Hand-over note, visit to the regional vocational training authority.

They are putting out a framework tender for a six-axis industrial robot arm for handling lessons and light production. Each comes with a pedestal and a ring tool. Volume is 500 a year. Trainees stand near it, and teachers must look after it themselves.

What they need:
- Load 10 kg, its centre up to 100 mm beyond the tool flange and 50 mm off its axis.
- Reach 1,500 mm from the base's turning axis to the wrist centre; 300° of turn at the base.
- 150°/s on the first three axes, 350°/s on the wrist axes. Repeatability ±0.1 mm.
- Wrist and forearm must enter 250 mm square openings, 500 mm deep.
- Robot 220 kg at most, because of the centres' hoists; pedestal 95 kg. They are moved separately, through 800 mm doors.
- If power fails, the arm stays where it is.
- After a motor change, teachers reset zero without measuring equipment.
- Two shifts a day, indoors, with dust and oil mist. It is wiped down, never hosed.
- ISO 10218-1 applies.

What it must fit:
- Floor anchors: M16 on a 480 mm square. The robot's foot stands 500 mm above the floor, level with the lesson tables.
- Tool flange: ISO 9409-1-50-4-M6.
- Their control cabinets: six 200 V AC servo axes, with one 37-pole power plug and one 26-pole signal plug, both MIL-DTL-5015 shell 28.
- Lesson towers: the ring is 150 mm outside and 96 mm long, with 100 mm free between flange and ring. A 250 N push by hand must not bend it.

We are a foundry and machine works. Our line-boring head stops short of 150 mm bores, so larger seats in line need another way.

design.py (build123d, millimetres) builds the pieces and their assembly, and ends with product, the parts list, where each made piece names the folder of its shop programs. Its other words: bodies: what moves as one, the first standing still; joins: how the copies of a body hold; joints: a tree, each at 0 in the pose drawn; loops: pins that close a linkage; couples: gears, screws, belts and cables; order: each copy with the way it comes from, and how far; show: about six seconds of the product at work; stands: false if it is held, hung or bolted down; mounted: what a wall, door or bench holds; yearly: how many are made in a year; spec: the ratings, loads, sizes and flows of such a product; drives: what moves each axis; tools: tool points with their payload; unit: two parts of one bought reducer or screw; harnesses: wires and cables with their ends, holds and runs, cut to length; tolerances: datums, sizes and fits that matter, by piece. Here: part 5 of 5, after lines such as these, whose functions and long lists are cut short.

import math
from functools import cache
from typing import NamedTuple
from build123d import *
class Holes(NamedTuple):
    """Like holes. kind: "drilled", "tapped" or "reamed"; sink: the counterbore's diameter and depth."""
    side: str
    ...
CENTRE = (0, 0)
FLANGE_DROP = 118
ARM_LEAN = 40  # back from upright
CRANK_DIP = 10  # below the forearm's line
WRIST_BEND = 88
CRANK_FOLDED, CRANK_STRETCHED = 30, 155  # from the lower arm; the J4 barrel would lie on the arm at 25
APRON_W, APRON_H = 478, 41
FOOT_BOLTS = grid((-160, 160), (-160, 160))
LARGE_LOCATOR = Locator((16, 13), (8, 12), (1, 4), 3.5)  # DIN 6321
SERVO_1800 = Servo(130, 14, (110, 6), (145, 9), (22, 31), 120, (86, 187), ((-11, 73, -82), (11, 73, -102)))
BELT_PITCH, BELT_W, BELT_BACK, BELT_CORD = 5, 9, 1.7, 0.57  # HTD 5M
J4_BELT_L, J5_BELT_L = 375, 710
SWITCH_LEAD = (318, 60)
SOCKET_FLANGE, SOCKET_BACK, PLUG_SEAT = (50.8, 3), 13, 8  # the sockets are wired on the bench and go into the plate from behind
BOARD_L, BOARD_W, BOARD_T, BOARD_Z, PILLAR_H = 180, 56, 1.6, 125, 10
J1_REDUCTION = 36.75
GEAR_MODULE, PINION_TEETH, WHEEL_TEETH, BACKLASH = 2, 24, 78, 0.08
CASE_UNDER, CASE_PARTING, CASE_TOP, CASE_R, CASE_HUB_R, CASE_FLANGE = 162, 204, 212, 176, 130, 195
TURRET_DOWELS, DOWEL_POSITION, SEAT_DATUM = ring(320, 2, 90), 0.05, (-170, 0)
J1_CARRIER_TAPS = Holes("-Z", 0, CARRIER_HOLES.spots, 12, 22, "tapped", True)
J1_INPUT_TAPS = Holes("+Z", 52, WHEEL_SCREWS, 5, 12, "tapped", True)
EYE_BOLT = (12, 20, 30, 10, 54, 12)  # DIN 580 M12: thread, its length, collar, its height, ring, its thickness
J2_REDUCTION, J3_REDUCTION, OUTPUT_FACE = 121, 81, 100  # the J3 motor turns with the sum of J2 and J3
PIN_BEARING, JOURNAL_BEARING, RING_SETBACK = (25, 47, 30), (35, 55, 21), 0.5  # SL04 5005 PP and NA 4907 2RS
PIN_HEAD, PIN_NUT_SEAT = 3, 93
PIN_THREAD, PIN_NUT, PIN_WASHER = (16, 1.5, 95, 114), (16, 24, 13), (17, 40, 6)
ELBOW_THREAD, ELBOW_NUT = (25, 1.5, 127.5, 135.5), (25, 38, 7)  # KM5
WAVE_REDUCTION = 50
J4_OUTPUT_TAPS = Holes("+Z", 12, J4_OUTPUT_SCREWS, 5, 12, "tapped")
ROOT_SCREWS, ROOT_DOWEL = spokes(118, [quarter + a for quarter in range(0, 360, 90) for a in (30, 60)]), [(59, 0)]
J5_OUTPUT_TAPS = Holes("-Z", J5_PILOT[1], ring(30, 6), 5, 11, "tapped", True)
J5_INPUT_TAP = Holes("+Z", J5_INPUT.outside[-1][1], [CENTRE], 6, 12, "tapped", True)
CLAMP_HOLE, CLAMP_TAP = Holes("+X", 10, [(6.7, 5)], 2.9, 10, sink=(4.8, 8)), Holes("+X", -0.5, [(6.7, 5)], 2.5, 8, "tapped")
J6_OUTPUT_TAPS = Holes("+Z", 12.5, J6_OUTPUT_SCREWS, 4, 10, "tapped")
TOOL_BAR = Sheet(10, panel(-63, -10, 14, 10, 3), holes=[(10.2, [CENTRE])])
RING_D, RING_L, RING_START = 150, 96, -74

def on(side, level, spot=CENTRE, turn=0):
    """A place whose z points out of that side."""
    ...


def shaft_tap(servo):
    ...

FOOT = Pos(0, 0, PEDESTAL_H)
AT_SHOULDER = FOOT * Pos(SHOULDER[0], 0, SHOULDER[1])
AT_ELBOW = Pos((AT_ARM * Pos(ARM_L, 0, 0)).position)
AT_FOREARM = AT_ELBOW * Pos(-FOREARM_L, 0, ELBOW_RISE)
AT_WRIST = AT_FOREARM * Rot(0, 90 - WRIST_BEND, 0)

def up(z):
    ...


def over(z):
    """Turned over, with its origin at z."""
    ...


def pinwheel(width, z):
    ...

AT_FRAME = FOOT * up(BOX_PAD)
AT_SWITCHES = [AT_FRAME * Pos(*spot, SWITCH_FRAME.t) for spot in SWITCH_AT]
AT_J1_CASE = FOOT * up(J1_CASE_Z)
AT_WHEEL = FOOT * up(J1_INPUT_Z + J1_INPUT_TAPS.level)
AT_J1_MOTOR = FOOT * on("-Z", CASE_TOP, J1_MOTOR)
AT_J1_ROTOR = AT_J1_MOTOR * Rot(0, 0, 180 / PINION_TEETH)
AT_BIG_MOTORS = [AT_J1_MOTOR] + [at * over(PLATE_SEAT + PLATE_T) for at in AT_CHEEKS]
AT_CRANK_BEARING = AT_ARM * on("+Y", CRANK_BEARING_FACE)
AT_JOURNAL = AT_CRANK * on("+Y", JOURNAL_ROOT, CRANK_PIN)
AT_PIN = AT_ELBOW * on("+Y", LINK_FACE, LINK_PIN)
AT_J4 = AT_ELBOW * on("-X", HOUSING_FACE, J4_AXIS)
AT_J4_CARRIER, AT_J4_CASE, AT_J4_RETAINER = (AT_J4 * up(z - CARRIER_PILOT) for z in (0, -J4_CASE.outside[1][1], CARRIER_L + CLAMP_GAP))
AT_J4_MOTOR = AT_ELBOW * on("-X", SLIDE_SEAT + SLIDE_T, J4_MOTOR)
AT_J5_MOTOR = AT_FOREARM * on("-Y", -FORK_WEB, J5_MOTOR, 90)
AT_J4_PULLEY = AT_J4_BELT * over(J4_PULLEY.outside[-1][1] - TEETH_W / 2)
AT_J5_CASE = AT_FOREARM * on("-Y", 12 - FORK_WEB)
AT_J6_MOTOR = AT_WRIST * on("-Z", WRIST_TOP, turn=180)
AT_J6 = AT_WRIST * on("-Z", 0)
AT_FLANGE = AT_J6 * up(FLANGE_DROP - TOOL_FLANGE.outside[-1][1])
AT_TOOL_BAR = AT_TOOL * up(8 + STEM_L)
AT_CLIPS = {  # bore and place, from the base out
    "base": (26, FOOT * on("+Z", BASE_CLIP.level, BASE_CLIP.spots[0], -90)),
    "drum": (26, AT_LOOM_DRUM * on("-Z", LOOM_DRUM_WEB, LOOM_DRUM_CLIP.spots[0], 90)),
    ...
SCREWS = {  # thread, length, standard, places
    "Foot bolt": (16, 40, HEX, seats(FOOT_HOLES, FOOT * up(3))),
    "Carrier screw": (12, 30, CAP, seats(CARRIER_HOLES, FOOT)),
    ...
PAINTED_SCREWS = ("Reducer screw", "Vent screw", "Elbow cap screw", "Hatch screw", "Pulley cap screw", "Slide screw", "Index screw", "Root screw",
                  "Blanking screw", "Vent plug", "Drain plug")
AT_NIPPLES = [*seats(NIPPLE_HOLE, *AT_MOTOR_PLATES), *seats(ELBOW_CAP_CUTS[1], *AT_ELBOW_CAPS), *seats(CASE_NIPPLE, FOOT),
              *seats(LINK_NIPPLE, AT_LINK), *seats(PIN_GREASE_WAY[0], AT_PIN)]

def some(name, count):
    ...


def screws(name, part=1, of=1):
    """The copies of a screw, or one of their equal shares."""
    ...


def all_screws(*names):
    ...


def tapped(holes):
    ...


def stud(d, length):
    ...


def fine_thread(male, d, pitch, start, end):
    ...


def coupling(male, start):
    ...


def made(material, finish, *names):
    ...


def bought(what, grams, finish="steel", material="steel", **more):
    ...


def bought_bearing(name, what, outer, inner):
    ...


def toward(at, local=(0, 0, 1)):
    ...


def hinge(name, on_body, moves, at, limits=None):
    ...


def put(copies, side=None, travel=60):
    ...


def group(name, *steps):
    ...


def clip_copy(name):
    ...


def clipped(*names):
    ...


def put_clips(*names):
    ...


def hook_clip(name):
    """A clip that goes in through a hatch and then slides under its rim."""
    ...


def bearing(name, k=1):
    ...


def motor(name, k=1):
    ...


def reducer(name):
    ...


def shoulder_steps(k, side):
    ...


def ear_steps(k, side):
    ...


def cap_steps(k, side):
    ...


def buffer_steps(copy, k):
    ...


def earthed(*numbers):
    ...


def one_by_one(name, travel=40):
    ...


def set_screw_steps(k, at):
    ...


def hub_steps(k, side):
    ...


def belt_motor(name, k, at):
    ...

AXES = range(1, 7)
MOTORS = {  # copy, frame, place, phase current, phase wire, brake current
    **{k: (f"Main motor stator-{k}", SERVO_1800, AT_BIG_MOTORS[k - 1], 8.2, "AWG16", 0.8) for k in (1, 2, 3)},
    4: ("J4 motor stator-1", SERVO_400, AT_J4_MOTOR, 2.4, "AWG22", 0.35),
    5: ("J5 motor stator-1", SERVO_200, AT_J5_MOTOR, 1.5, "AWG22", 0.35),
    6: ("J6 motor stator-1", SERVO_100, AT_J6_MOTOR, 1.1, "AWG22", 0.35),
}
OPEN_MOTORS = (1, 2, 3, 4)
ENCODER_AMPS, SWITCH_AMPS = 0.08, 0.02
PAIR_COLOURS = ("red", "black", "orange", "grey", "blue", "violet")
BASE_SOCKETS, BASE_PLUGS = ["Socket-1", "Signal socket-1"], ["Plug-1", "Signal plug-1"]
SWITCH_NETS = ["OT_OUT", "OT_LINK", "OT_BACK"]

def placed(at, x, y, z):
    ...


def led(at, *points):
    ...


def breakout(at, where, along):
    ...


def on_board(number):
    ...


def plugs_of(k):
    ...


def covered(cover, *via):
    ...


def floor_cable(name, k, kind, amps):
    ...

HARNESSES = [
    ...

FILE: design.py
    {"name": "Switch lead", "after": "Limit switch-2",
     "ends": {**{f"switch{k}": {"on": f"Limit switch-{k + 1}", "by": "lead", "at": placed(at, 15, 0, 76), "out": [1, 0, 0]} for k, at in enumerate(AT_SWITCHES)},
              **{f"board{k}": on_board(8 + k) for k in (0, 1)}},
     "holds": {"above": breakout(AT_FRAME, (*SWITCH_LEAD, 35), (0, 0, -1)), "below": breakout(FOOT, (310, 85, 135), (1, 0, 0))},
     "runs": [*([f"switch{k}", 115 - 45 * k, "above"] for k in (0, 1)),
              covered("sleeve", "above", 270, *led(FOOT, (*SWITCH_LEAD, 165), (280, 45, 152), (240, 60, 148), (255, 92, 140)), "below"),
              *(["below", 70, f"board{k}"] for k in (0, 1))],
     "wires": [[SWITCH_NETS[k + n], f"switch{k}.{n + 1}", f"board{k}.{n + 1}", f"AWG22 {PAIR_COLOURS[n]}", SWITCH_AMPS] for k in (0, 1) for n in (0, 1)]},
    floor_cable("Power cable", 1, "37x1.5 screened cable", MOTORS[1][3]),
    floor_cable("Signal cable", 2, "10x2x0.5 screened cable", len(AXES) * ENCODER_AMPS),
]

# ---------------------------------------------------------------- the product
WHITE, BLACK = "white paint", "#17181b paint"
MAIN_MOTOR = "AC servo motor 130 mm, 200 V 1.8 kW, 5.7 N m, 5000 rpm, with short keyed shaft, oil seal, 24 V brake and absolute encoder"
J4_SERVO = "AC servo motor 60 mm, 200 V 400 W, 1.27 N m, 6000 rpm, with 24 V brake and absolute encoder"
J5_SERVO = "AC servo motor 60 mm, 200 V 200 W, 0.64 N m, 6000 rpm, with 24 V brake and absolute encoder"
J6_SERVO = "AC servo motor 40 mm, 200 V 100 W, 0.32 N m, 6000 rpm, with 24 V brake and absolute encoder"
J1_UNIT = "hollow cycloidal reducer 36.75:1, 980 N m, sealed, with main bearings"
J2_UNIT = f"cycloidal reducer {J2_REDUCTION}:1, 600 N m, sealed, with main bearings"
J3_UNIT = f"cycloidal reducer {J3_REDUCTION}:1, 600 N m, cleared for 50 rpm at the output, sealed, with main bearings"
J4_UNIT = "hollow strain wave reducer size 25, 50:1, 39 N m, sealed, with keyed input sleeve, without output bearing"
J5_UNIT = "strain wave reducer size 20, standard length, 50:1, 25 N m, sealed, with keyed input shaft and crossed-roller bearing"
J6_UNIT = "flat strain wave reducer size 17, 50:1, with crossed-roller bearing"
WRIST_UP, WRIST_DOWN = toward(AT_WRIST), toward(AT_J6)
CRANK_ANGLE = 90 - ARM_LEAN + CRANK_DIP
SIDEWAYS = on("-Y", 0)

# The robot is built and wired on an open stand, and goes on its pedestal complete.
ROBOT_STEPS = [
    # J1; both O-rings are greased and ride on their pilots into the gear case
    group("base", put("Base-1"), put("Deck O-ring-1", "+Z", 130), put(screws("Deck plug"), "+Z", 140), put("Drain plug-1", "+Y"),
          {"put": ["Stop bar-1"], "path": [[0, 0, -35], [100, 0, 0], [0, 0, -12], [120, 0, 0]]},
          put(screws("Stop screw"), "+X", 220), put("Slot seal-1", "+Z"),
          group("centre tube", put("Centre tube-1"), put("Tube O-ring-1", "+Z", 160)),
          put("@centre tube", "-Z", 240), put(screws("Tube screw"), "-Z", 100)),
    group("J1 reducer", put(["J1 reducer case-1", "J1 reducer carrier-1", "J1 reducer input-1"]), put("J1 wheel-1", "+Z"), put(screws("Wheel screw"), "+Z"),
          put("Case O-ring-1", "+Z")),
    group("J1 motor", put(motor("Main", 1)), put("Key-1", toward(AT_J1_ROTOR, (1, 0, 0)), 80), put("J1 pinion-1", "-Z"),
          put("Pinion washer-1", "-Z"), put("Pinion screw-1", "-Z"), put("Motor O-ring-1", "-Z")),
    group("J1", put("Gear case-1"), put("Tube seal-1", "+Z"), put(["Turret dowel-1", "Diamond dowel-2"], "+Z"),
          put(["Grease nipple-5", "Vent screw-3"], "+Z"),
          put("@J1 reducer", "-Z"), put(screws("J1 case screw"), "-Z", 110),
          put("@J1 motor", "+Z"), put(screws("Motor screw", 1, 3), "+Z", 220),
          group("loom tube", put("Tube cap-1"), put("Loom tube-1", "+Z", 200), put("Loom gland-1", "+Z")),
          put("@loom tube", "+Z", 360), put(screws("Tube cap screw"), "+Z", 220),
          put("Cable bracket-1", "+Z", 200), put(screws("Bracket screw"), "+Z", 260),
          put("Turret-1", "+Z", 280), put(screws("Turret screw"), "-Z", 150), put("Stop dog-1", "-Z", 150),
          put("@base", "-Z", 190), put(screws("Carrier screw"), "-Z", 120), put("Loom drum-1", "-Z", 90), *one_by_one("Drum set screw")),
    put("@J1"),
    put("Index block-1", "-Y"), put(screws("Index screw"), "-Y"), put("Pointer-1", "-Y"), put(screws("Pointer screw"), "-Y"),
    put(some("Eye bolt", 4), "+Z"), *buffer_steps("J2 buffer-1", 1), *buffer_steps("J2 buffer-2", 2),
    # lower arm, crank and link
    group("link", put("Link-1"), put(bearing("Journal"), "-Y"), put(bearing("Pin"), "-Y"), put("Grease nipple-6", toward(AT_NIPPLES[5]))),
    group("crank", put("Crank-1"), put("Centring ring-2", "-Y"), put(bearing("Crank"), "+Y"), put("Vent screw-2", "+Y"), put("@link", "+Y"),
          put("Journal washer-1", "+Y"), put("Journal screw-1", "+Y")),
    group("arm", put("Lower arm-1"), put("Centring ring-1", "+Y"), put("Vent screw-1", "-Y", 160),
          *buffer_steps("J3 buffer-1", 3), *buffer_steps("J3 buffer-2", 4),
          *(put(copy, "+Y", 130) for copy in earthed(4, 6)), *one_by_one("Vent plug"), put("@crank", "-Y")),
    put("@arm", "+Z", 260), *shoulder_steps(1, "+Y"), *shoulder_steps(2, "-Y"),
    # elbow and J4; each belt is looped slack over its pulleys and then tightened by its motor's slide
    group("J4 reducer", put("J4 carrier-1"), put(reducer("J4"), "+X"), put(screws("J4 case screw"), "+X", 90),
          put("Roll hub-1", "-X"), put(screws("Roll hub screw"), "-X"),
          put("Pulley key-3", toward(AT_J4_PULLEY, (1, 0, 0))), put("J4 pulley-1", "+X"), *set_screw_steps(3, AT_J4_PULLEY)),
    group("output ring", put("Output ring-1"), put("Guard tube-1", "+X"), put("Root dowel-1", "-X")),
    belt_motor("J4", 1, AT_J4_MOTOR),
    group("elbow", put("Elbow housing-1"), put("Lead grommet-1", "-Y"), {"put": ["Loom grommet-1"], "path": [[-35, 0, 0], [0, 0, -140]]},
          put("Blanking gasket-1", "-Y"), put("Blanking plate-1", "-Y"), put(screws("Blanking screw"), "-Y"),
          put("@J4 reducer", "-X", 80), put(bearing("Roll"), "-X"), put("J4 retainer-1", "-X"),
          put(screws("J4 carrier screw"), "-X"), put("@J4 motor", "+X", 280),
          {"put": ["J4 belt-1"], "in_place": "threaded"}, put(screws("Slide screw", 1, 2), "+X", 260),
          put("Pulley cap-1", "-X", 80), put(screws("Pulley cap screw"), "-X", 80),
          put("Roll shim-1", "-X"), put("@output ring", "-X", 120), put(screws("Output ring screw"), "-X"),
          {"put": ["Belt guard-1"], "path": [[0, 2, 0], [66, 0, 0], [0, 130, 0]]}, put(screws("Guard screw"), "+Y", 130),
          *(put(copy, "+Y", 130) for copy in earthed(7, 8))),
    put("Pin spacer-1", "+Y", 20), put("@elbow", "+Z", 130),
    *ear_steps(1, "-Y"), *ear_steps(2, "+Y"), put("Elbow shaft-1", "-Y", 150), put("Elbow nut-1", "+Y"),
    *cap_steps(1, "-Y"), *cap_steps(2, "+Y"),
    put("Link pin-1", "-Y", 130), put("Pin washer-1", "+Y"), put("Pin nut-1", "+Y"), put("Grease nipple-7", "-Y"),
    # wrist and forearm
    group("J6 motor", put(motor("J6")), *hub_steps(1, WRIST_DOWN), put("Spider-1", WRIST_DOWN)),
    group("J6 shaft", put("J6 shaft-1"), put(bearing("Spindle"), WRIST_UP), *hub_steps(2, WRIST_UP)),
    group("J6 reducer", put("J6 adapter-1"), put("J6 seal-1", WRIST_DOWN), put(bearing("Cam"), WRIST_DOWN), put("Spindle tube-1", WRIST_UP),
          put("@J6 shaft", WRIST_UP, 140), put(reducer("J6"), WRIST_DOWN), put(screws("J6 case screw"), WRIST_DOWN), put("Shaft end screw-1", WRIST_DOWN)),
    group("hollow ring", put("Hollow ring-1"), put(bearing("Wrist"), "-Y")),
    group("flange", put("Tool flange-1"), put("Flange dowel-1", WRIST_UP), put("Tool dowel-1", WRIST_DOWN)),
    group("nose", put("Nose-1"), put("Flange seal-1", WRIST_DOWN), put("Nose O-ring-1", WRIST_UP), *one_by_one("Grease plug")),
    belt_motor("J5", 2, AT_J5_MOTOR),
    group("tensioner", put("Tension block-1"), put("Tension nut-1", "-X"), put("Tension screw-1", "-X")),
    group("forearm", put("Forearm-1"), put("Wrist body-1", "-X", 140),
          put(reducer("J5"), "-Y"), put(screws("J5 case screw"), "-Y"), put(screws("J5 output screw"), "+Y", 150),
          put("@hollow ring", "+Y"), put(screws("Hollow ring screw"), "+Y"), *(put(copy, "+Y") for copy in ("Zero plug-1", *earthed(9))),
          put("@J6 reducer", WRIST_DOWN, 130), put("@nose", WRIST_DOWN), put(screws("Nose screw"), WRIST_DOWN, 70),
          put("@J6 motor", WRIST_UP, 170), put(screws("J6 motor screw"), WRIST_UP, 120),
          put("Tie bracket-1", toward(AT_WRIST, (-1, 0, 0))), put(screws("Tie bracket screw"), WRIST_UP, 120),
          put("@flange", WRIST_DOWN), put(screws("Flange screw"), WRIST_DOWN),
          put("@J5 motor", "-Y", 160), {"put": ["Pulley key-4"], "path": [[8, 0, 0], [0, -60, 0]]}, put("J5 pulley-1", "-Y"),
          put("Pulley washer-1", "-Y"), put("Pulley end screw-1", "-Y"),
          {"put": ["J5 belt-1"], "in_place": "threaded"}, put("@tensioner", "-Y"), put(screws("Tension block screw"), "-Y"),
          put(screws("Slide screw", 2, 2), "-Y")),
    put("@forearm", "-X"),
    *({"put": [copy], "path": [[-30, 0, 0], [0, y, z]]} for copy, (y, z) in zip(screws("Root screw"), ROOT_SCREWS)),
    # electrics and covers
    *({"put": [copy], "path": [[0, 0, 50], [120, 0, 0]]} for k in (1, 2, 3) for copy in earthed(k)),
    put("Switch grommet-1", "+Z"), {"put": plugs_of(1), "path": [[0, -25, 0], [-100, 0, -22], [0, -200, 0]]},
    *(put(plugs_of(k), "-Z", 15) for k in OPEN_MOTORS[1:]),
    # the clips are wrapped round the laid loom and screwed down
    {"put": [clip_copy("base")], "path": [[0, 0, 10], [180, 0, 0]]}, put(clipped("base")[1], "+Z", 300), put("Blind grommet-1", "+Z"),
    *({"put": [copy], "path": [[0, -50, 0], [30, 0, -45], [0, -220, 0]]} for copy in clipped("hose foot")),
    *put_clips("turret", "near cheek", "far cheek"), *hook_clip("hose head"), *put_clips("arm", "elbow", "roll"),
    *hook_clip("forearm"), *put_clips("fork", "ring"),
    # the coil of J1 is dressed from below and tried over the whole travel before the floor closes it in
    *put_clips("drum"), put("Glide liner-1", "-Z"), put("Base floor-1", "-Z"), put(screws("Floor screw"), "-Z"),
    put("Switch frame-1", "+Z"), put(screws("Frame screw"), "+Z", 140),
    put(some("Limit switch", 2), "+X", 180), put(screws("Switch screw"), "+Z", 140),
    group("connector plate", put("Connector plate-1"), put(BASE_SOCKETS, "-X"), put(screws("Socket screw"), "-X"), *(put(copy, "-X") for copy in earthed(5)),
          put(some("Pillar", 6), "-X"), put("Encoder board-1", "-X"), put(screws("Board screw"), "-X")),
    put("Plate gasket-1", "+X"), put("@connector plate", "+X"), put(screws("Plate screw"), "+X"),
    group("hood", put("Switch hood-1"), put("Hood panel-1", "+X"), put(screws("Hood screw", 2, 2), "+Z")),
    put("@hood", "+Z", 130), put("Hood screw-1", "-Y"), put("Hood screw-2", "+Y"),
    put("Cap gasket-1", WRIST_UP, 120), put("Wrist cap-1", WRIST_UP, 120), put(screws("Wrist cap screw"), WRIST_UP, 130),
    *(step for k, side in ((1, "-Y"), (2, "+Y")) for step in (
        group(f"cover {k}", put(f"Turret cover-{k}"), put(f"Rating plate-{k}", side), put(some("Drive pin", 4 * k)[-4:], side)),
        put(f"@cover {k}", side), put(screws("Hatch screw", k, 2), side),
        put(f"Side gasket-{k}", side), put(f"Side cover-{k}", side), put(screws("Cover screw", k, 2), side))),
    put("Arm cover-1", "+Y"), put(screws("Arm cover screw"), "+Y"),
    put("Housing gasket-1", "+Y"), put("Housing cover-1", "+Y"), put(screws("Housing cover screw"), "+Y"),
]

product = {
    "name": "Six-axis parallel-link industrial robot arm",
    "yearly": 500,
    "pieces": {
        **made("mild steel S235", WHITE, "Floor plate", "Column plate", "Top plate", "Apron", "Motor slide", "Index block"),
        **made("structural steel S355", WHITE, "Stop bar"),
        **made("foam", "black foam", "Slot seal"),
        **made("mild steel S235", "zinc steel", "Tension block"),
        **made("cast iron", WHITE, "Base", "Gear case"),
        **made("ductile iron", WHITE, "Turret", "Crank", "Link"),  # EN-GJS-600-3
        # solution treated, quenched and aged to T6 in the foundry
        **made("aluminium A356", WHITE, "Lower arm", "Elbow housing", "Forearm", "Side cover", "Wrist body", "Wrist cap"),
        **made("steel DC01", WHITE, "Connector plate", "Switch frame", "Switch hood", "Hood panel", "Turret cover", "Rating plate", "Arm cover", "Housing cover",
               "Blanking plate"),
        **made("rubber NBR", "black rubber", "Plate gasket", "Housing gasket", "Blanking gasket", "Side gasket", "Cap gasket"),
        **made("acetal (POM)", "white plastic", "Glide liner"),
        **made("steel DC01", "zinc steel", "Cable bracket", "Belt guard", "Tie bracket", "Base floor"),
        **made("steel DC01", "blackened steel", "Pointer"),
        **made("steel C45", WHITE, "Motor plate", "J4 retainer"),
        **made("steel C45", "steel", "Centre tube", "Pinion washer", "Elbow spacer", "Pin spacer", "Journal washer", "Hollow ring", "J6 shaft", "Roll hub",
               "Centring ring"),
        **made("steel C45", "nickel", "Output ring"),
        **made("steel C45", "blackened steel", "Tool flange"),
        **made("alloy steel 42CrMo4", "steel", "J1 wheel", "J1 pinion"),
        **made("alloy steel 42CrMo4", WHITE, "Stop dog"),
        "Link pin": {"folder": "link_pin", "material": "alloy steel 42CrMo4", "finish": WHITE, "threads": fine_thread(True, *PIN_THREAD)},
        "Elbow shaft": {"folder": "elbow_shaft", "material": "alloy steel 42CrMo4", "finish": "steel", "threads": fine_thread(True, *ELBOW_THREAD)},
        **made("aluminium 6061-T6", WHITE, "Elbow cap", "Pulley cap", "J4 carrier"),
        **made("aluminium 6061-T6", BLACK, "J6 adapter", "Nose"),
        **made("aluminium 6061-T6", "aluminium", "Guard tube", "Spindle tube", "Motor pulley", "J4 pulley", "J5 pulley", "Tube cap", "Loom tube", "Loom drum"),
        **made("structural steel S355", "nickel", "Tool disc", "Tool stem", "Tool bar", "Tool ring"),
        **made("FR4", "green plastic", "Encoder board"),
        "Main motor stator": bought(MAIN_MOTOR, 6200, BLACK),
        "Main motor rotor": bought(MAIN_MOTOR, 2100, threads=tapped(shaft_tap(SERVO_1800))),
        "J4 motor stator": bought(J4_SERVO, 1350, BLACK), "J4 motor rotor": bought(J4_SERVO, 400),
        "J5 motor stator": bought(J5_SERVO, 1020, BLACK), "J5 motor rotor": bought(J5_SERVO, 280),
        "J6 motor stator": bought(J6_SERVO, 520, BLACK), "J6 motor rotor": bought(J6_SERVO, 130),
        "J1 reducer carrier": bought(J1_UNIT, 8800, threads=tapped(J1_CARRIER_TAPS)),
        "J1 reducer case": bought(J1_UNIT, 7400),
        "J1 reducer input": bought(J1_UNIT, 1000, threads=tapped(J1_INPUT_TAPS)),
        "J2 reducer case": bought(J2_UNIT, 3700), "J2 reducer output": bought(J2_UNIT, 4800), "J2 reducer input": bought(J2_UNIT, 200),
        "J3 reducer case": bought(J3_UNIT, 3700), "J3 reducer output": bought(J3_UNIT, 4800), "J3 reducer input": bought(J3_UNIT, 200),
        "J4 reducer case": bought(J4_UNIT, 1050), "J4 reducer output": bought(J4_UNIT, 430, threads=tapped(J4_OUTPUT_TAPS)),
        "J4 reducer input": bought(J4_UNIT, 270),
        "J5 reducer case": bought(J5_UNIT, 790), "J5 reducer output": bought(J5_UNIT, 270, threads=tapped(J5_OUTPUT_TAPS)),
        "J5 reducer input": bought(J5_UNIT, 50, threads=tapped(J5_INPUT_TAP)),
        "J6 reducer case": bought(J6_UNIT, 330), "J6 reducer output": bought(J6_UNIT, 130, threads=tapped(J6_OUTPUT_TAPS)),
        "J6 reducer input": bought(J6_UNIT, 20),
        # the two support bearings are pressed on their journals and slide in their seats
        **bought_bearing("Crank", "ball bearing 6212-2RS C4", 550, 240),
        **bought_bearing("Wrist", "ball bearing 6813-2RS C3", 85, 45),
        **bought_bearing("Elbow", "full-complement cylindrical roller bearing NCF 3006 C2", 130, 70),
        **bought_bearing("Pin", "double-row cylindrical roller bearing SL04 5005 PP, sealed, with grease holes", 165, 75),
        **bought_bearing("Journal", "needle roller bearing NA 4907 2RS, sealed, with grease hole", 115, 65),
        **bought_bearing("Roll", "crossed-roller bearing RB 8016 UU, sealed", 450, 250),
        **bought_bearing("Cam", "ball bearing 6000-2RS", 13, 6),
        **bought_bearing("Spindle", "ball bearing 6900-2RS", 7, 3),

        "Coupling hub": bought("clamping hub for a backlash-free jaw coupling, 20 mm, bore 8", 8, "aluminium", "aluminium", threads=tapped(CLAMP_TAP)),
        "Spider": bought("spider for a backlash-free jaw coupling, 20 mm, 3 N m", 2, "red rubber", "TPU"),
        "J6 seal": bought("radial lip seal 14x24x7", 3, "black rubber", "rubber NBR"),
        "Tube seal": bought("radial lip seal 50x65x8", 14, "black rubber", "rubber NBR"),
        "Elbow seal": bought("radial lip seal 40x55x6", 10, "black rubber", "rubber NBR"),
        "Flange seal": bought("radial lip seal 60x72x8", 14, "black rubber", "rubber NBR"),
        "Tube O-ring": {"bought": "ORING 46.5x2"}, "Deck O-ring": {"bought": "ORING 100x2"}, "Case O-ring": {"bought": "ORING 198.5x2"},
        "Plate O-ring": {"bought": "ORING 159.5x2"}, "Motor O-ring": {"bought": "ORING 109.5x2"}, "Output O-ring": {"bought": "ORING 118x2"},
        "Nose O-ring": {"bought": "ORING 73x2"},
        "J4 belt": bought(f"toothed belt HTD {J4_BELT_L}-5M-{BELT_W}", 14, "black rubber", "rubber CR"),
        "J5 belt": bought(f"toothed belt HTD {J5_BELT_L}-5M-{BELT_W}", 26, "black rubber", "rubber CR"),
        "Lock washer": bought("toothed lock washer DIN 6797 A 5.3", 0.2, "zinc steel"),
        "Elbow shim": bought("shim ring DIN 988 45x55x1", 6),
        "Roll shim": bought("precision shim ring 80x92x0.5, graded in steps of 0.02", 6),
        "Drive pin": bought("round-head grooved pin ISO 8746 2x3", 0.15, WHITE),
        "Key": bought("parallel key DIN 6885 A 6x6x16", 4), "Pulley key": bought("parallel key DIN 6885 A 5x5x10", 2),
        "Turret dowel": bought("locating pin DIN 6321 B 16x13", 24), "Tool dowel": bought("straight diamond locating pin 6x12, hardened", 2),
        "Foot dowel": bought("locating pin DIN 6321 B 16x13", 24), "Diamond dowel": bought("flattened locating pin DIN 6321 C 16x13", 17),
        "Root dowel": bought("straight diamond locating pin 6x12, hardened", 2), "Flange dowel": bought("straight diamond locating pin 4x10, hardened", 1),
        "Foot washer": {"bought": "ISO7089 M16"}, "Tension nut": {"bought": "ISO4035 M4"},
        "Pulley washer": bought("large washer 6.4 x 18 x 1.6", 3, "zinc steel"), "Pin washer": bought("heavy washer DIN 7349 17", 48, "zinc steel"),
        "Pin nut": bought("all-metal lock nut M16x1.5", 30, "zinc steel", threads=fine_thread(False, *PIN_THREAD[:2], 0, PIN_NUT[2])),
        "Elbow nut": bought("self-locking slotted nut KM5, M25x1.5", 28, threads=fine_thread(False, *ELBOW_THREAD[:2], 0, ELBOW_NUT[2])),
        "Eye bolt": bought("lifting eye bolt DIN 580 M12", 180, WHITE, threads=stud(*EYE_BOLT[:2])),
        "Grease nipple": bought("grease nipple DIN 71412 A M6", 3, "blackened steel", threads=stud(6, 5.5)),
        "J2 buffer": bought("polyurethane block buffer 60 x 30 x 30, 95 Shore A, with two steel-bushed holes", 66, "white plastic", "TPU"),
        "J3 buffer": bought("polyurethane block buffer 60 x 25 x 20, 95 Shore A, with two steel-bushed holes", 38, "black rubber", "TPU"),
        "Pillar": bought("hexagon spacer M3 x 10, male-female", 2, "brass", "brass",
                         threads=stud(3, 3) + tapped(Holes("+Z", PILLAR_H, [CENTRE], 3, 7))),
        "Socket": bought("rear-mounting flange socket MIL-DTL-5015 28-21, 37 poles, 13 A 500 V", 130, "#6d6e66 paint", "aluminium", threads=coupling(True, PLUG_SEAT)),
        "Plug": bought("plug MIL-DTL-5015 28-21, 37 poles, with screen clamp and conduit fitting", 320, "#6d6e66 paint", "aluminium", threads=coupling(False, 0)),
        "Signal socket": bought("rear-mounting flange socket MIL-DTL-5015 28-12 W, 26 poles", 125, "#6d6e66 paint", "aluminium", threads=coupling(True, PLUG_SEAT)),
        "Signal plug": bought("plug MIL-DTL-5015 28-12 W, 26 poles, with screen clamp and conduit fitting", 310, "#6d6e66 paint", "aluminium", threads=coupling(False, 0)),
        "Motor plug": bought("sealed and keyed motor power plug, 6 poles, 13 A 300 V, with boot", 9, "black plastic", "PA6-GF30"),
        "Encoder plug": bought("sealed and keyed encoder plug, 8 poles, with boot", 9, "black plastic", "PA6-GF30"),
        "Limit switch": bought("limit switch with roller plunger, opens at 1.5 of 6 mm travel, 24 V 1 A, normally closed", 140, "black plastic", "PA6-GF30"),
        "Switch grommet": bought("membrane grommet for a 16 hole", 2, "black rubber", "rubber CR"),
        "Lead grommet": bought("membrane grommet for a 24 hole", 3, "black rubber", "rubber CR"),
        # sealant is worked in between the wires where the loom passes these two
        "Loom grommet": bought("membrane grommet for an 18 hole", 2, "black rubber", "rubber CR"),
        "Loom gland": bought("cable sealing bush for a 30 bore", 9, "black rubber", "rubber CR"),
        "Zero plug": bought("sealing plug for a 4 hole", 0.2, "black rubber", "rubber NBR"),
        "Blind grommet": bought("blind grommet for a 16 hole", 2, "white rubber", "rubber EPDM"),
        **{f"Clip {d}": bought(f"rubber-lined P-clip DIN 3016, {d} mm", 4 + d // 2, "zinc steel") for d, _ in AT_CLIPS.values()},
        **{name: {"bought": f"{kind} M{d}x{length}", **({"finish": WHITE} if name in PAINTED_SCREWS else {})} for name, (d, length, kind, _) in SCREWS.items()},
    },
    "bodies": {
        "base": ["Base-1"],
        "turret": ["Turret-1", "Gear case-1", "J1 reducer case-1", "Tube seal-1", "Cable bracket-1", "Pointer-1", "Stop dog-1",
                   *some("Motor plug", 3), *some("Encoder plug", 3), *some("Main motor stator", 3), *some("J2 buffer", 2), *screws("Buffer screw", 1, 2),
                   *(copy for name in ("Turret cover", "Motor plate", "Plate O-ring", "Grease nipple") for copy in some(name, 2)),
                   *some("Eye bolt", 4), "J2 reducer case-1", "J3 reducer case-1",
                   *all_screws("J1 case screw", "Turret screw", "Motor screw", "Bracket screw", "Hatch screw", "Pointer screw", "Reducer screw"),
                   "Turret dowel-1", "Diamond dowel-2",
                   "Case O-ring-1", "Grease nipple-5", *some("Motor O-ring", 3), "Vent screw-3", *some("Rating plate", 2), *some("Drive pin", 8),
                   "Tube cap-1", "Loom tube-1", "Loom gland-1", "Loom drum-1", *all_screws("Tube cap screw", "Drum set screw"),
                   *clipped("drum", "turret", "near cheek", "far cheek", "hose foot")],
        "lower arm": ["Lower arm-1", "Arm cover-1", "J2 reducer output-1", "Crank bearing outer-1", "Grease nipple-3", "Grease nipple-4",
                      *some("Elbow seal", 2), *some("Elbow bearing outer", 2), *some("Elbow cap", 2), *screws("Output screw", 1, 2),
                      "Output O-ring-1", "Centring ring-1", *some("Elbow shim", 2), *all_screws("Elbow cap screw", "Arm cover screw"), *clipped("hose head", "arm"),
                      *some("J3 buffer", 2), *screws("Buffer screw", 2, 2), "Vent screw-1", *screws("Vent plug"), *earthed(4, 6)],
        "crank": ["Crank-1", "J3 reducer output-1", "Crank bearing inner-1", "Journal bearing inner-1", "Journal washer-1", "Journal screw-1",
                  "Vent screw-2", "Output O-ring-2", "Centring ring-2", *screws("Output screw", 2, 2)],
        "link": ["Link-1", "Journal bearing outer-1", "Pin bearing outer-1", "Grease nipple-6"],
        "elbow": ["Elbow housing-1", "Elbow shaft-1", "Elbow nut-1", *some("Elbow spacer", 2), *some("Elbow bearing inner", 2), "Housing cover-1",
                  "Link pin-1", "Pin bearing inner-1", "Pin spacer-1", "Pin washer-1", "Pin nut-1", "Grease nipple-7", "Roll bearing outer-1", "J4 retainer-1",
                  "Lead grommet-1", "Motor plug-4", "Encoder plug-4", "Pulley cap-1", "Motor slide-1", "J4 motor stator-1", "J4 belt-1", "J4 reducer case-1", "J4 carrier-1",
                  "Belt guard-1", *all_screws("Guard screw", "Housing cover screw", "Pulley cap screw", "J4 carrier screw", "J4 case screw"),
                  *screws("Small motor screw", 1, 2), *screws("Slide screw", 1, 2), *clipped("elbow", "roll"), *earthed(7, 8),
                  "Housing gasket-1", "Blanking plate-1", "Blanking gasket-1", *screws("Blanking screw"), "Loom grommet-1"],
        "forearm": ["Forearm-1", "J4 reducer output-1", "Output ring-1", "Guard tube-1", *some("Side cover", 2), "Motor slide-2", "J5 motor stator-1",
                    "Tension block-1", "Tension nut-1", "J5 belt-1", "J5 reducer case-1", "Wrist bearing outer-1", "Roll bearing inner-1", "Root dowel-1",
                    *all_screws("Output ring screw", "Root screw", "Tension block screw", "Tension screw", "J5 case screw", "Cover screw"),
                    *screws("Small motor screw", 2, 2), *screws("Slide screw", 2, 2), *clipped("forearm", "fork"), *earthed(9),
                    "Roll hub-1", "Roll shim-1", *screws("Roll hub screw"), *some("Side gasket", 2), "Zero plug-1"],
        "wrist": ["Wrist body-1", "Wrist cap-1", "J5 reducer output-1", "Wrist bearing inner-1", "Hollow ring-1", "J6 motor stator-1", "J6 adapter-1",
                  "Spindle tube-1", "J6 reducer case-1", "Nose-1", "Flange seal-1", "Nose O-ring-1", "J6 seal-1", "Cam bearing outer-1", "Spindle bearing outer-1",
                  "Tie bracket-1", "Cap gasket-1", *all_screws("Tie bracket screw", "Grease plug"), *clipped("ring"),
                  *all_screws("J5 output screw", "Hollow ring screw", "Wrist cap screw", "J6 motor screw", "J6 case screw", "Nose screw")],
        "flange": ["Tool flange-1", "J6 reducer output-1", "Flange dowel-1", "Tool dowel-1", "Tool disc-1", "Tool stem-1", "Tool bar-1", "Tool ring-1",
                   *all_screws("Flange screw", "Tool screw")],
        "J1 input": ["J1 reducer input-1", "J1 wheel-1", *screws("Wheel screw")],
        "J1 rotor": ["Main motor rotor-1", "Key-1", "J1 pinion-1", "Pinion washer-1", "Pinion screw-1"],
        "J2 rotor": ["Main motor rotor-2", "Key-2", "J2 reducer input-1", "Input gear screw-1"],
        "J3 rotor": ["Main motor rotor-3", "Key-3", "J3 reducer input-1", "Input gear screw-2"],
        "J4 input": ["J4 reducer input-1", "J4 pulley-1", "Pulley key-3", *screws("Pulley set screw", 3, 3)],
        "J4 rotor": ["J4 motor rotor-1", "Motor pulley-1", "Pulley key-1", *screws("Pulley set screw", 1, 3)],
        "J5 input": ["J5 reducer input-1", "J5 pulley-1", "Pulley key-4", "Pulley washer-1", "Pulley end screw-1"],
        "J5 rotor": ["J5 motor rotor-1", "Motor pulley-2", "Pulley key-2", *screws("Pulley set screw", 2, 3)],
        "J6 rotor": ["J6 motor rotor-1", *some("Coupling hub", 2), "Spider-1", "J6 shaft-1", "Spindle bearing inner-1", "Cam bearing inner-1",
                     "Shaft end screw-1", "J6 reducer input-1", *screws("Coupling screw")],
    },
    "joins": [
        # MAG fillet welds on the pedestal, TIG on the tool
        *([plate, end, "weld"] for plate in some("Column plate", 4) for end in ("Floor plate-1", "Top plate-1")),
        *([f"Column plate-{k + 1}", f"Column plate-{(k + 1) % 4 + 1}", "weld"] for k in range(4)),
        *([apron, "Top plate-1", "weld"] for apron in some("Apron", 4)),
        ["Tool stem-1", "Tool disc-1", "weld"], ["Tool bar-1", "Tool stem-1", "weld"], ["Tool ring-1", "Tool bar-1", "weld"],
        *([a, b, "press"] for a, b in (
            ("Tube seal-1", "Gear case-1"), ("Turret dowel-1", "Gear case-1"), ("Diamond dowel-2", "Gear case-1"),
            ("Foot dowel-1", "Top plate-1"), ("Diamond dowel-1", "Top plate-1"), ("Stop dog-1", "Turret-1"), ("Crank bearing inner-1", "Crank-1"),
            ("Journal bearing inner-1", "Crank-1"), ("Journal bearing outer-1", "Link-1"), ("Pin bearing outer-1", "Link-1"),
            ("Elbow seal-1", "Lower arm-1"), ("Elbow seal-2", "Lower arm-1"),
            ("Elbow bearing outer-1", "Lower arm-1"), ("Elbow bearing outer-2", "Lower arm-1"), ("Root dowel-1", "Output ring-1"),
            ("Wrist bearing inner-1", "Hollow ring-1"), ("Spindle bearing inner-1", "J6 shaft-1"), ("J6 seal-1", "J6 adapter-1"),
            ("Flange seal-1", "Nose-1"), ("Flange dowel-1", "Tool flange-1"), ("Tool dowel-1", "Tool flange-1"),
            ("Centring ring-1", "Lower arm-1"), ("Centring ring-2", "Crank-1"), ("Loom gland-1", "Loom tube-1"), ("Zero plug-1", "Forearm-1"))),
        ["Coupling hub-1", "J6 motor rotor-1", "clamp"], ["Coupling hub-2", "J6 shaft-1", "clamp"],
        ["Guard tube-1", "Output ring-1", "glue"], ["Spindle tube-1", "J6 adapter-1", "glue"], ["Loom tube-1", "Tube cap-1", "glue"],  # retaining compound
        ["Slot seal-1", "Base-1", "glue"], *([pin, f"Turret cover-{k // 4 + 1}", "press"] for k, pin in enumerate(some("Drive pin", 8))),
        ["Switch grommet-1", "Base-1", "snap"], ["Blind grommet-1", "Base-1", "snap"], ["Lead grommet-1", "Elbow housing-1", "snap"],
        ["Loom grommet-1", "Elbow housing-1", "snap"],
        *([plug, MOTORS[k][0], "press"] for k in OPEN_MOTORS for plug in plugs_of(k)),  # they latch on the motors' sockets
    ],
    "joints": [
        hinge("J1", "base", "turret", AT_J1_CASE, [-170, 170]),
        # the controller keeps the tool clear of the base and the floor, which J2 alone could drive it into
        hinge("J2", "turret", "lower arm", AT_SHOULDER * SIDEWAYS, [ARM_LEAN - 90, ARM_LEAN + 155]),
        # J3 is the crank's angle to the lower arm, kept 25 degrees or more from the parallelogram's flat positions
        hinge("J3", "lower arm", "crank", AT_CRANK_BEARING, [CRANK_FOLDED - CRANK_ANGLE, CRANK_STRETCHED - CRANK_ANGLE]),
        hinge("link pin", "crank", "link", AT_JOURNAL * up(JOURNAL_BEARING[2] / 2)),
        hinge("elbow pivot", "lower arm", "elbow", AT_ELBOW * SIDEWAYS),
        hinge("J4", "elbow", "forearm", AT_J4, [-170, 170]),
        hinge("J5", "forearm", "wrist", AT_FOREARM * SIDEWAYS, [-135 - WRIST_BEND, 135 - WRIST_BEND]),
        hinge("J6", "wrist", "flange", AT_FLANGE, [-360, 360]),
        hinge("J1 input", "turret", "J1 input", AT_WHEEL),
        *(hinge(f"J{k + 1} rotor", "turret", f"J{k + 1} rotor", at) for k, at in enumerate([AT_J1_MOTOR * over(0), *AT_BIG_MOTORS[1:]])),
        hinge("J4 input", "elbow", "J4 input", AT_J4_CASE), hinge("J4 rotor", "elbow", "J4 rotor", AT_J4_MOTOR),
        hinge("J5 input", "forearm", "J5 input", AT_J5_CASE), hinge("J5 rotor", "forearm", "J5 rotor", AT_J5_MOTOR),
        hinge("J6 rotor", "wrist", "J6 rotor", AT_J6_MOTOR),
    ],
    "loops": [{"between": ["link", "elbow"], "at": list((AT_PIN * up(PIN_HEAD + PIN_BEARING[2] / 2)).position), "axis": [0, 1, 0]}],
    "couples": [
        {"follows": "J1 input", "drive": "J1", "ratio": J1_REDUCTION, "between": ["J1 reducer input-1", "J1 reducer carrier-1"], "unit": True},
        {"follows": "J1 rotor", "drive": "J1 input", "ratio": -WHEEL_TEETH / PINION_TEETH, "between": ["J1 pinion-1", "J1 wheel-1"]},
        *({"follows": f"{axis} rotor", "drive": axis, "ratio": ratio, "unit": True,
           "between": [f"{axis} reducer input-1", f"{axis} reducer output-1"]} for axis, ratio in (("J2", J2_REDUCTION), ("J3", J3_REDUCTION))),
        *({"follows": f"{axis} {part}", "drive": axis, "ratio": -WAVE_REDUCTION, "unit": True,
           "between": [f"{axis} reducer input-1", f"{axis} reducer output-1"]} for axis, part in (("J4", "input"), ("J5", "input"), ("J6", "rotor"))),
        *({"follows": f"{axis} rotor", "drive": f"{axis} input", "between": [f"Motor pulley-{k}", f"{axis} pulley-1"], "belt": f"{axis} belt-1"}
          for k, axis in ((1, "J4"), (2, "J5"))),
    ],
    "drives": [  # the lower of the reducer's rating and what the motor gives through it
        {"joint": "J1", "by": motor("Main", 1), "rated": 540, "peak": 1600, "speed": 180, "brake": True},
        {"joint": "J2", "by": motor("Main", 2), "rated": 550, "peak": 1500, "speed": 180, "brake": True},
        {"joint": "J3", "by": motor("Main", 3), "rated": 368, "peak": 1100, "speed": 300, "brake": True, "with": "J2"},
        {"joint": "J4", "by": motor("J4"), "rated": 39, "peak": 98, "speed": 430, "brake": True},
        {"joint": "J5", "by": motor("J5"), "rated": 25, "peak": 56, "speed": 400, "brake": True},
        {"joint": "J6", "by": motor("J6"), "rated": 11, "peak": 23, "speed": 640, "brake": True},
    ],
    "tools": [{"on": "Tool flange-1", "at": list((AT_J6 * up(FLANGE_DROP)).position), "payload_kg": 10}],
    "harnesses": HARNESSES,
    "tolerances": {name: {"datums": [[*SEAT_DATUM, CASE_TOP], *([*spot, z] for spot in TURRET_DOWELS)],
                          "features": [{"at": [*spot, z], "size": "H7", "position": DOWEL_POSITION} for spot in TURRET_DOWELS]}
                   for name, z in (("Gear case", CASE_TOP - LARGE_LOCATOR.shank[1] / 2), ("Turret", CASE_TOP + LARGE_LOCATOR.head[1] / 2))},
    "order": [
        put("Floor plate-1"), *(put(plate, "+Z", 480) for plate in some("Column plate", 4)), put("Top plate-1", "+Z"),
        *(put(apron, toward(at)) for apron, at in zip(some("Apron", 4), pinwheel(APRON_W, 0))),
        put(["Foot dowel-1", "Diamond dowel-1"], "+Z"),
        group("robot", *ROBOT_STEPS), put("@robot", "+Z"),
        *({"put": [f"Foot {part}-{k + 1}"], "path": [[0, 0, 60], [0, y, 0]]} for part in ("washer", "bolt") for k, (_, y) in enumerate(FOOT_BOLTS)),
        group("tool", put("Tool ring-1"), put("Tool bar-1", WRIST_UP), put("Tool stem-1", WRIST_UP), put("Tool disc-1", WRIST_UP)),
        put("@tool", WRIST_DOWN), put(screws("Tool screw"), WRIST_DOWN, 30), put(BASE_PLUGS, "+X"),
    ],
    "show": [
        {"move": {"J1": -40, "J2": 50, "J3": 35, "J5": -15}, "seconds": 1.3},
        {"move": {"J2": 25, "J3": 45, "J5": 20}, "seconds": 0.8},
        {"move": {"J1": 70, "J2": 65, "J3": 70, "J5": -30, "J6": 90}, "seconds": 1.5},
        {"move": {"J4": 90, "J5": -120, "J6": 180}, "seconds": 1.1},
        {"move": {"J1": 0, "J2": 0, "J3": 0, "J4": 0, "J5": 0, "J6": 0}, "seconds": 1.6},
    ],
    "stands": False,
    "mounted": ["Floor plate-1"],
    "spec": {"grams": 220000 + 95000,
             "volts": 200, "mates": [["Tool flange-1", "PCD 50"]],
             "loads": [{"on": "Tool ring-1", "newtons": 250, "way": [0, 1, 0], "at": placed(AT_TOOL_BAR, 0, 0, TOOL_BAR.t + RING_D / 2)}]},  # a hand's push
}
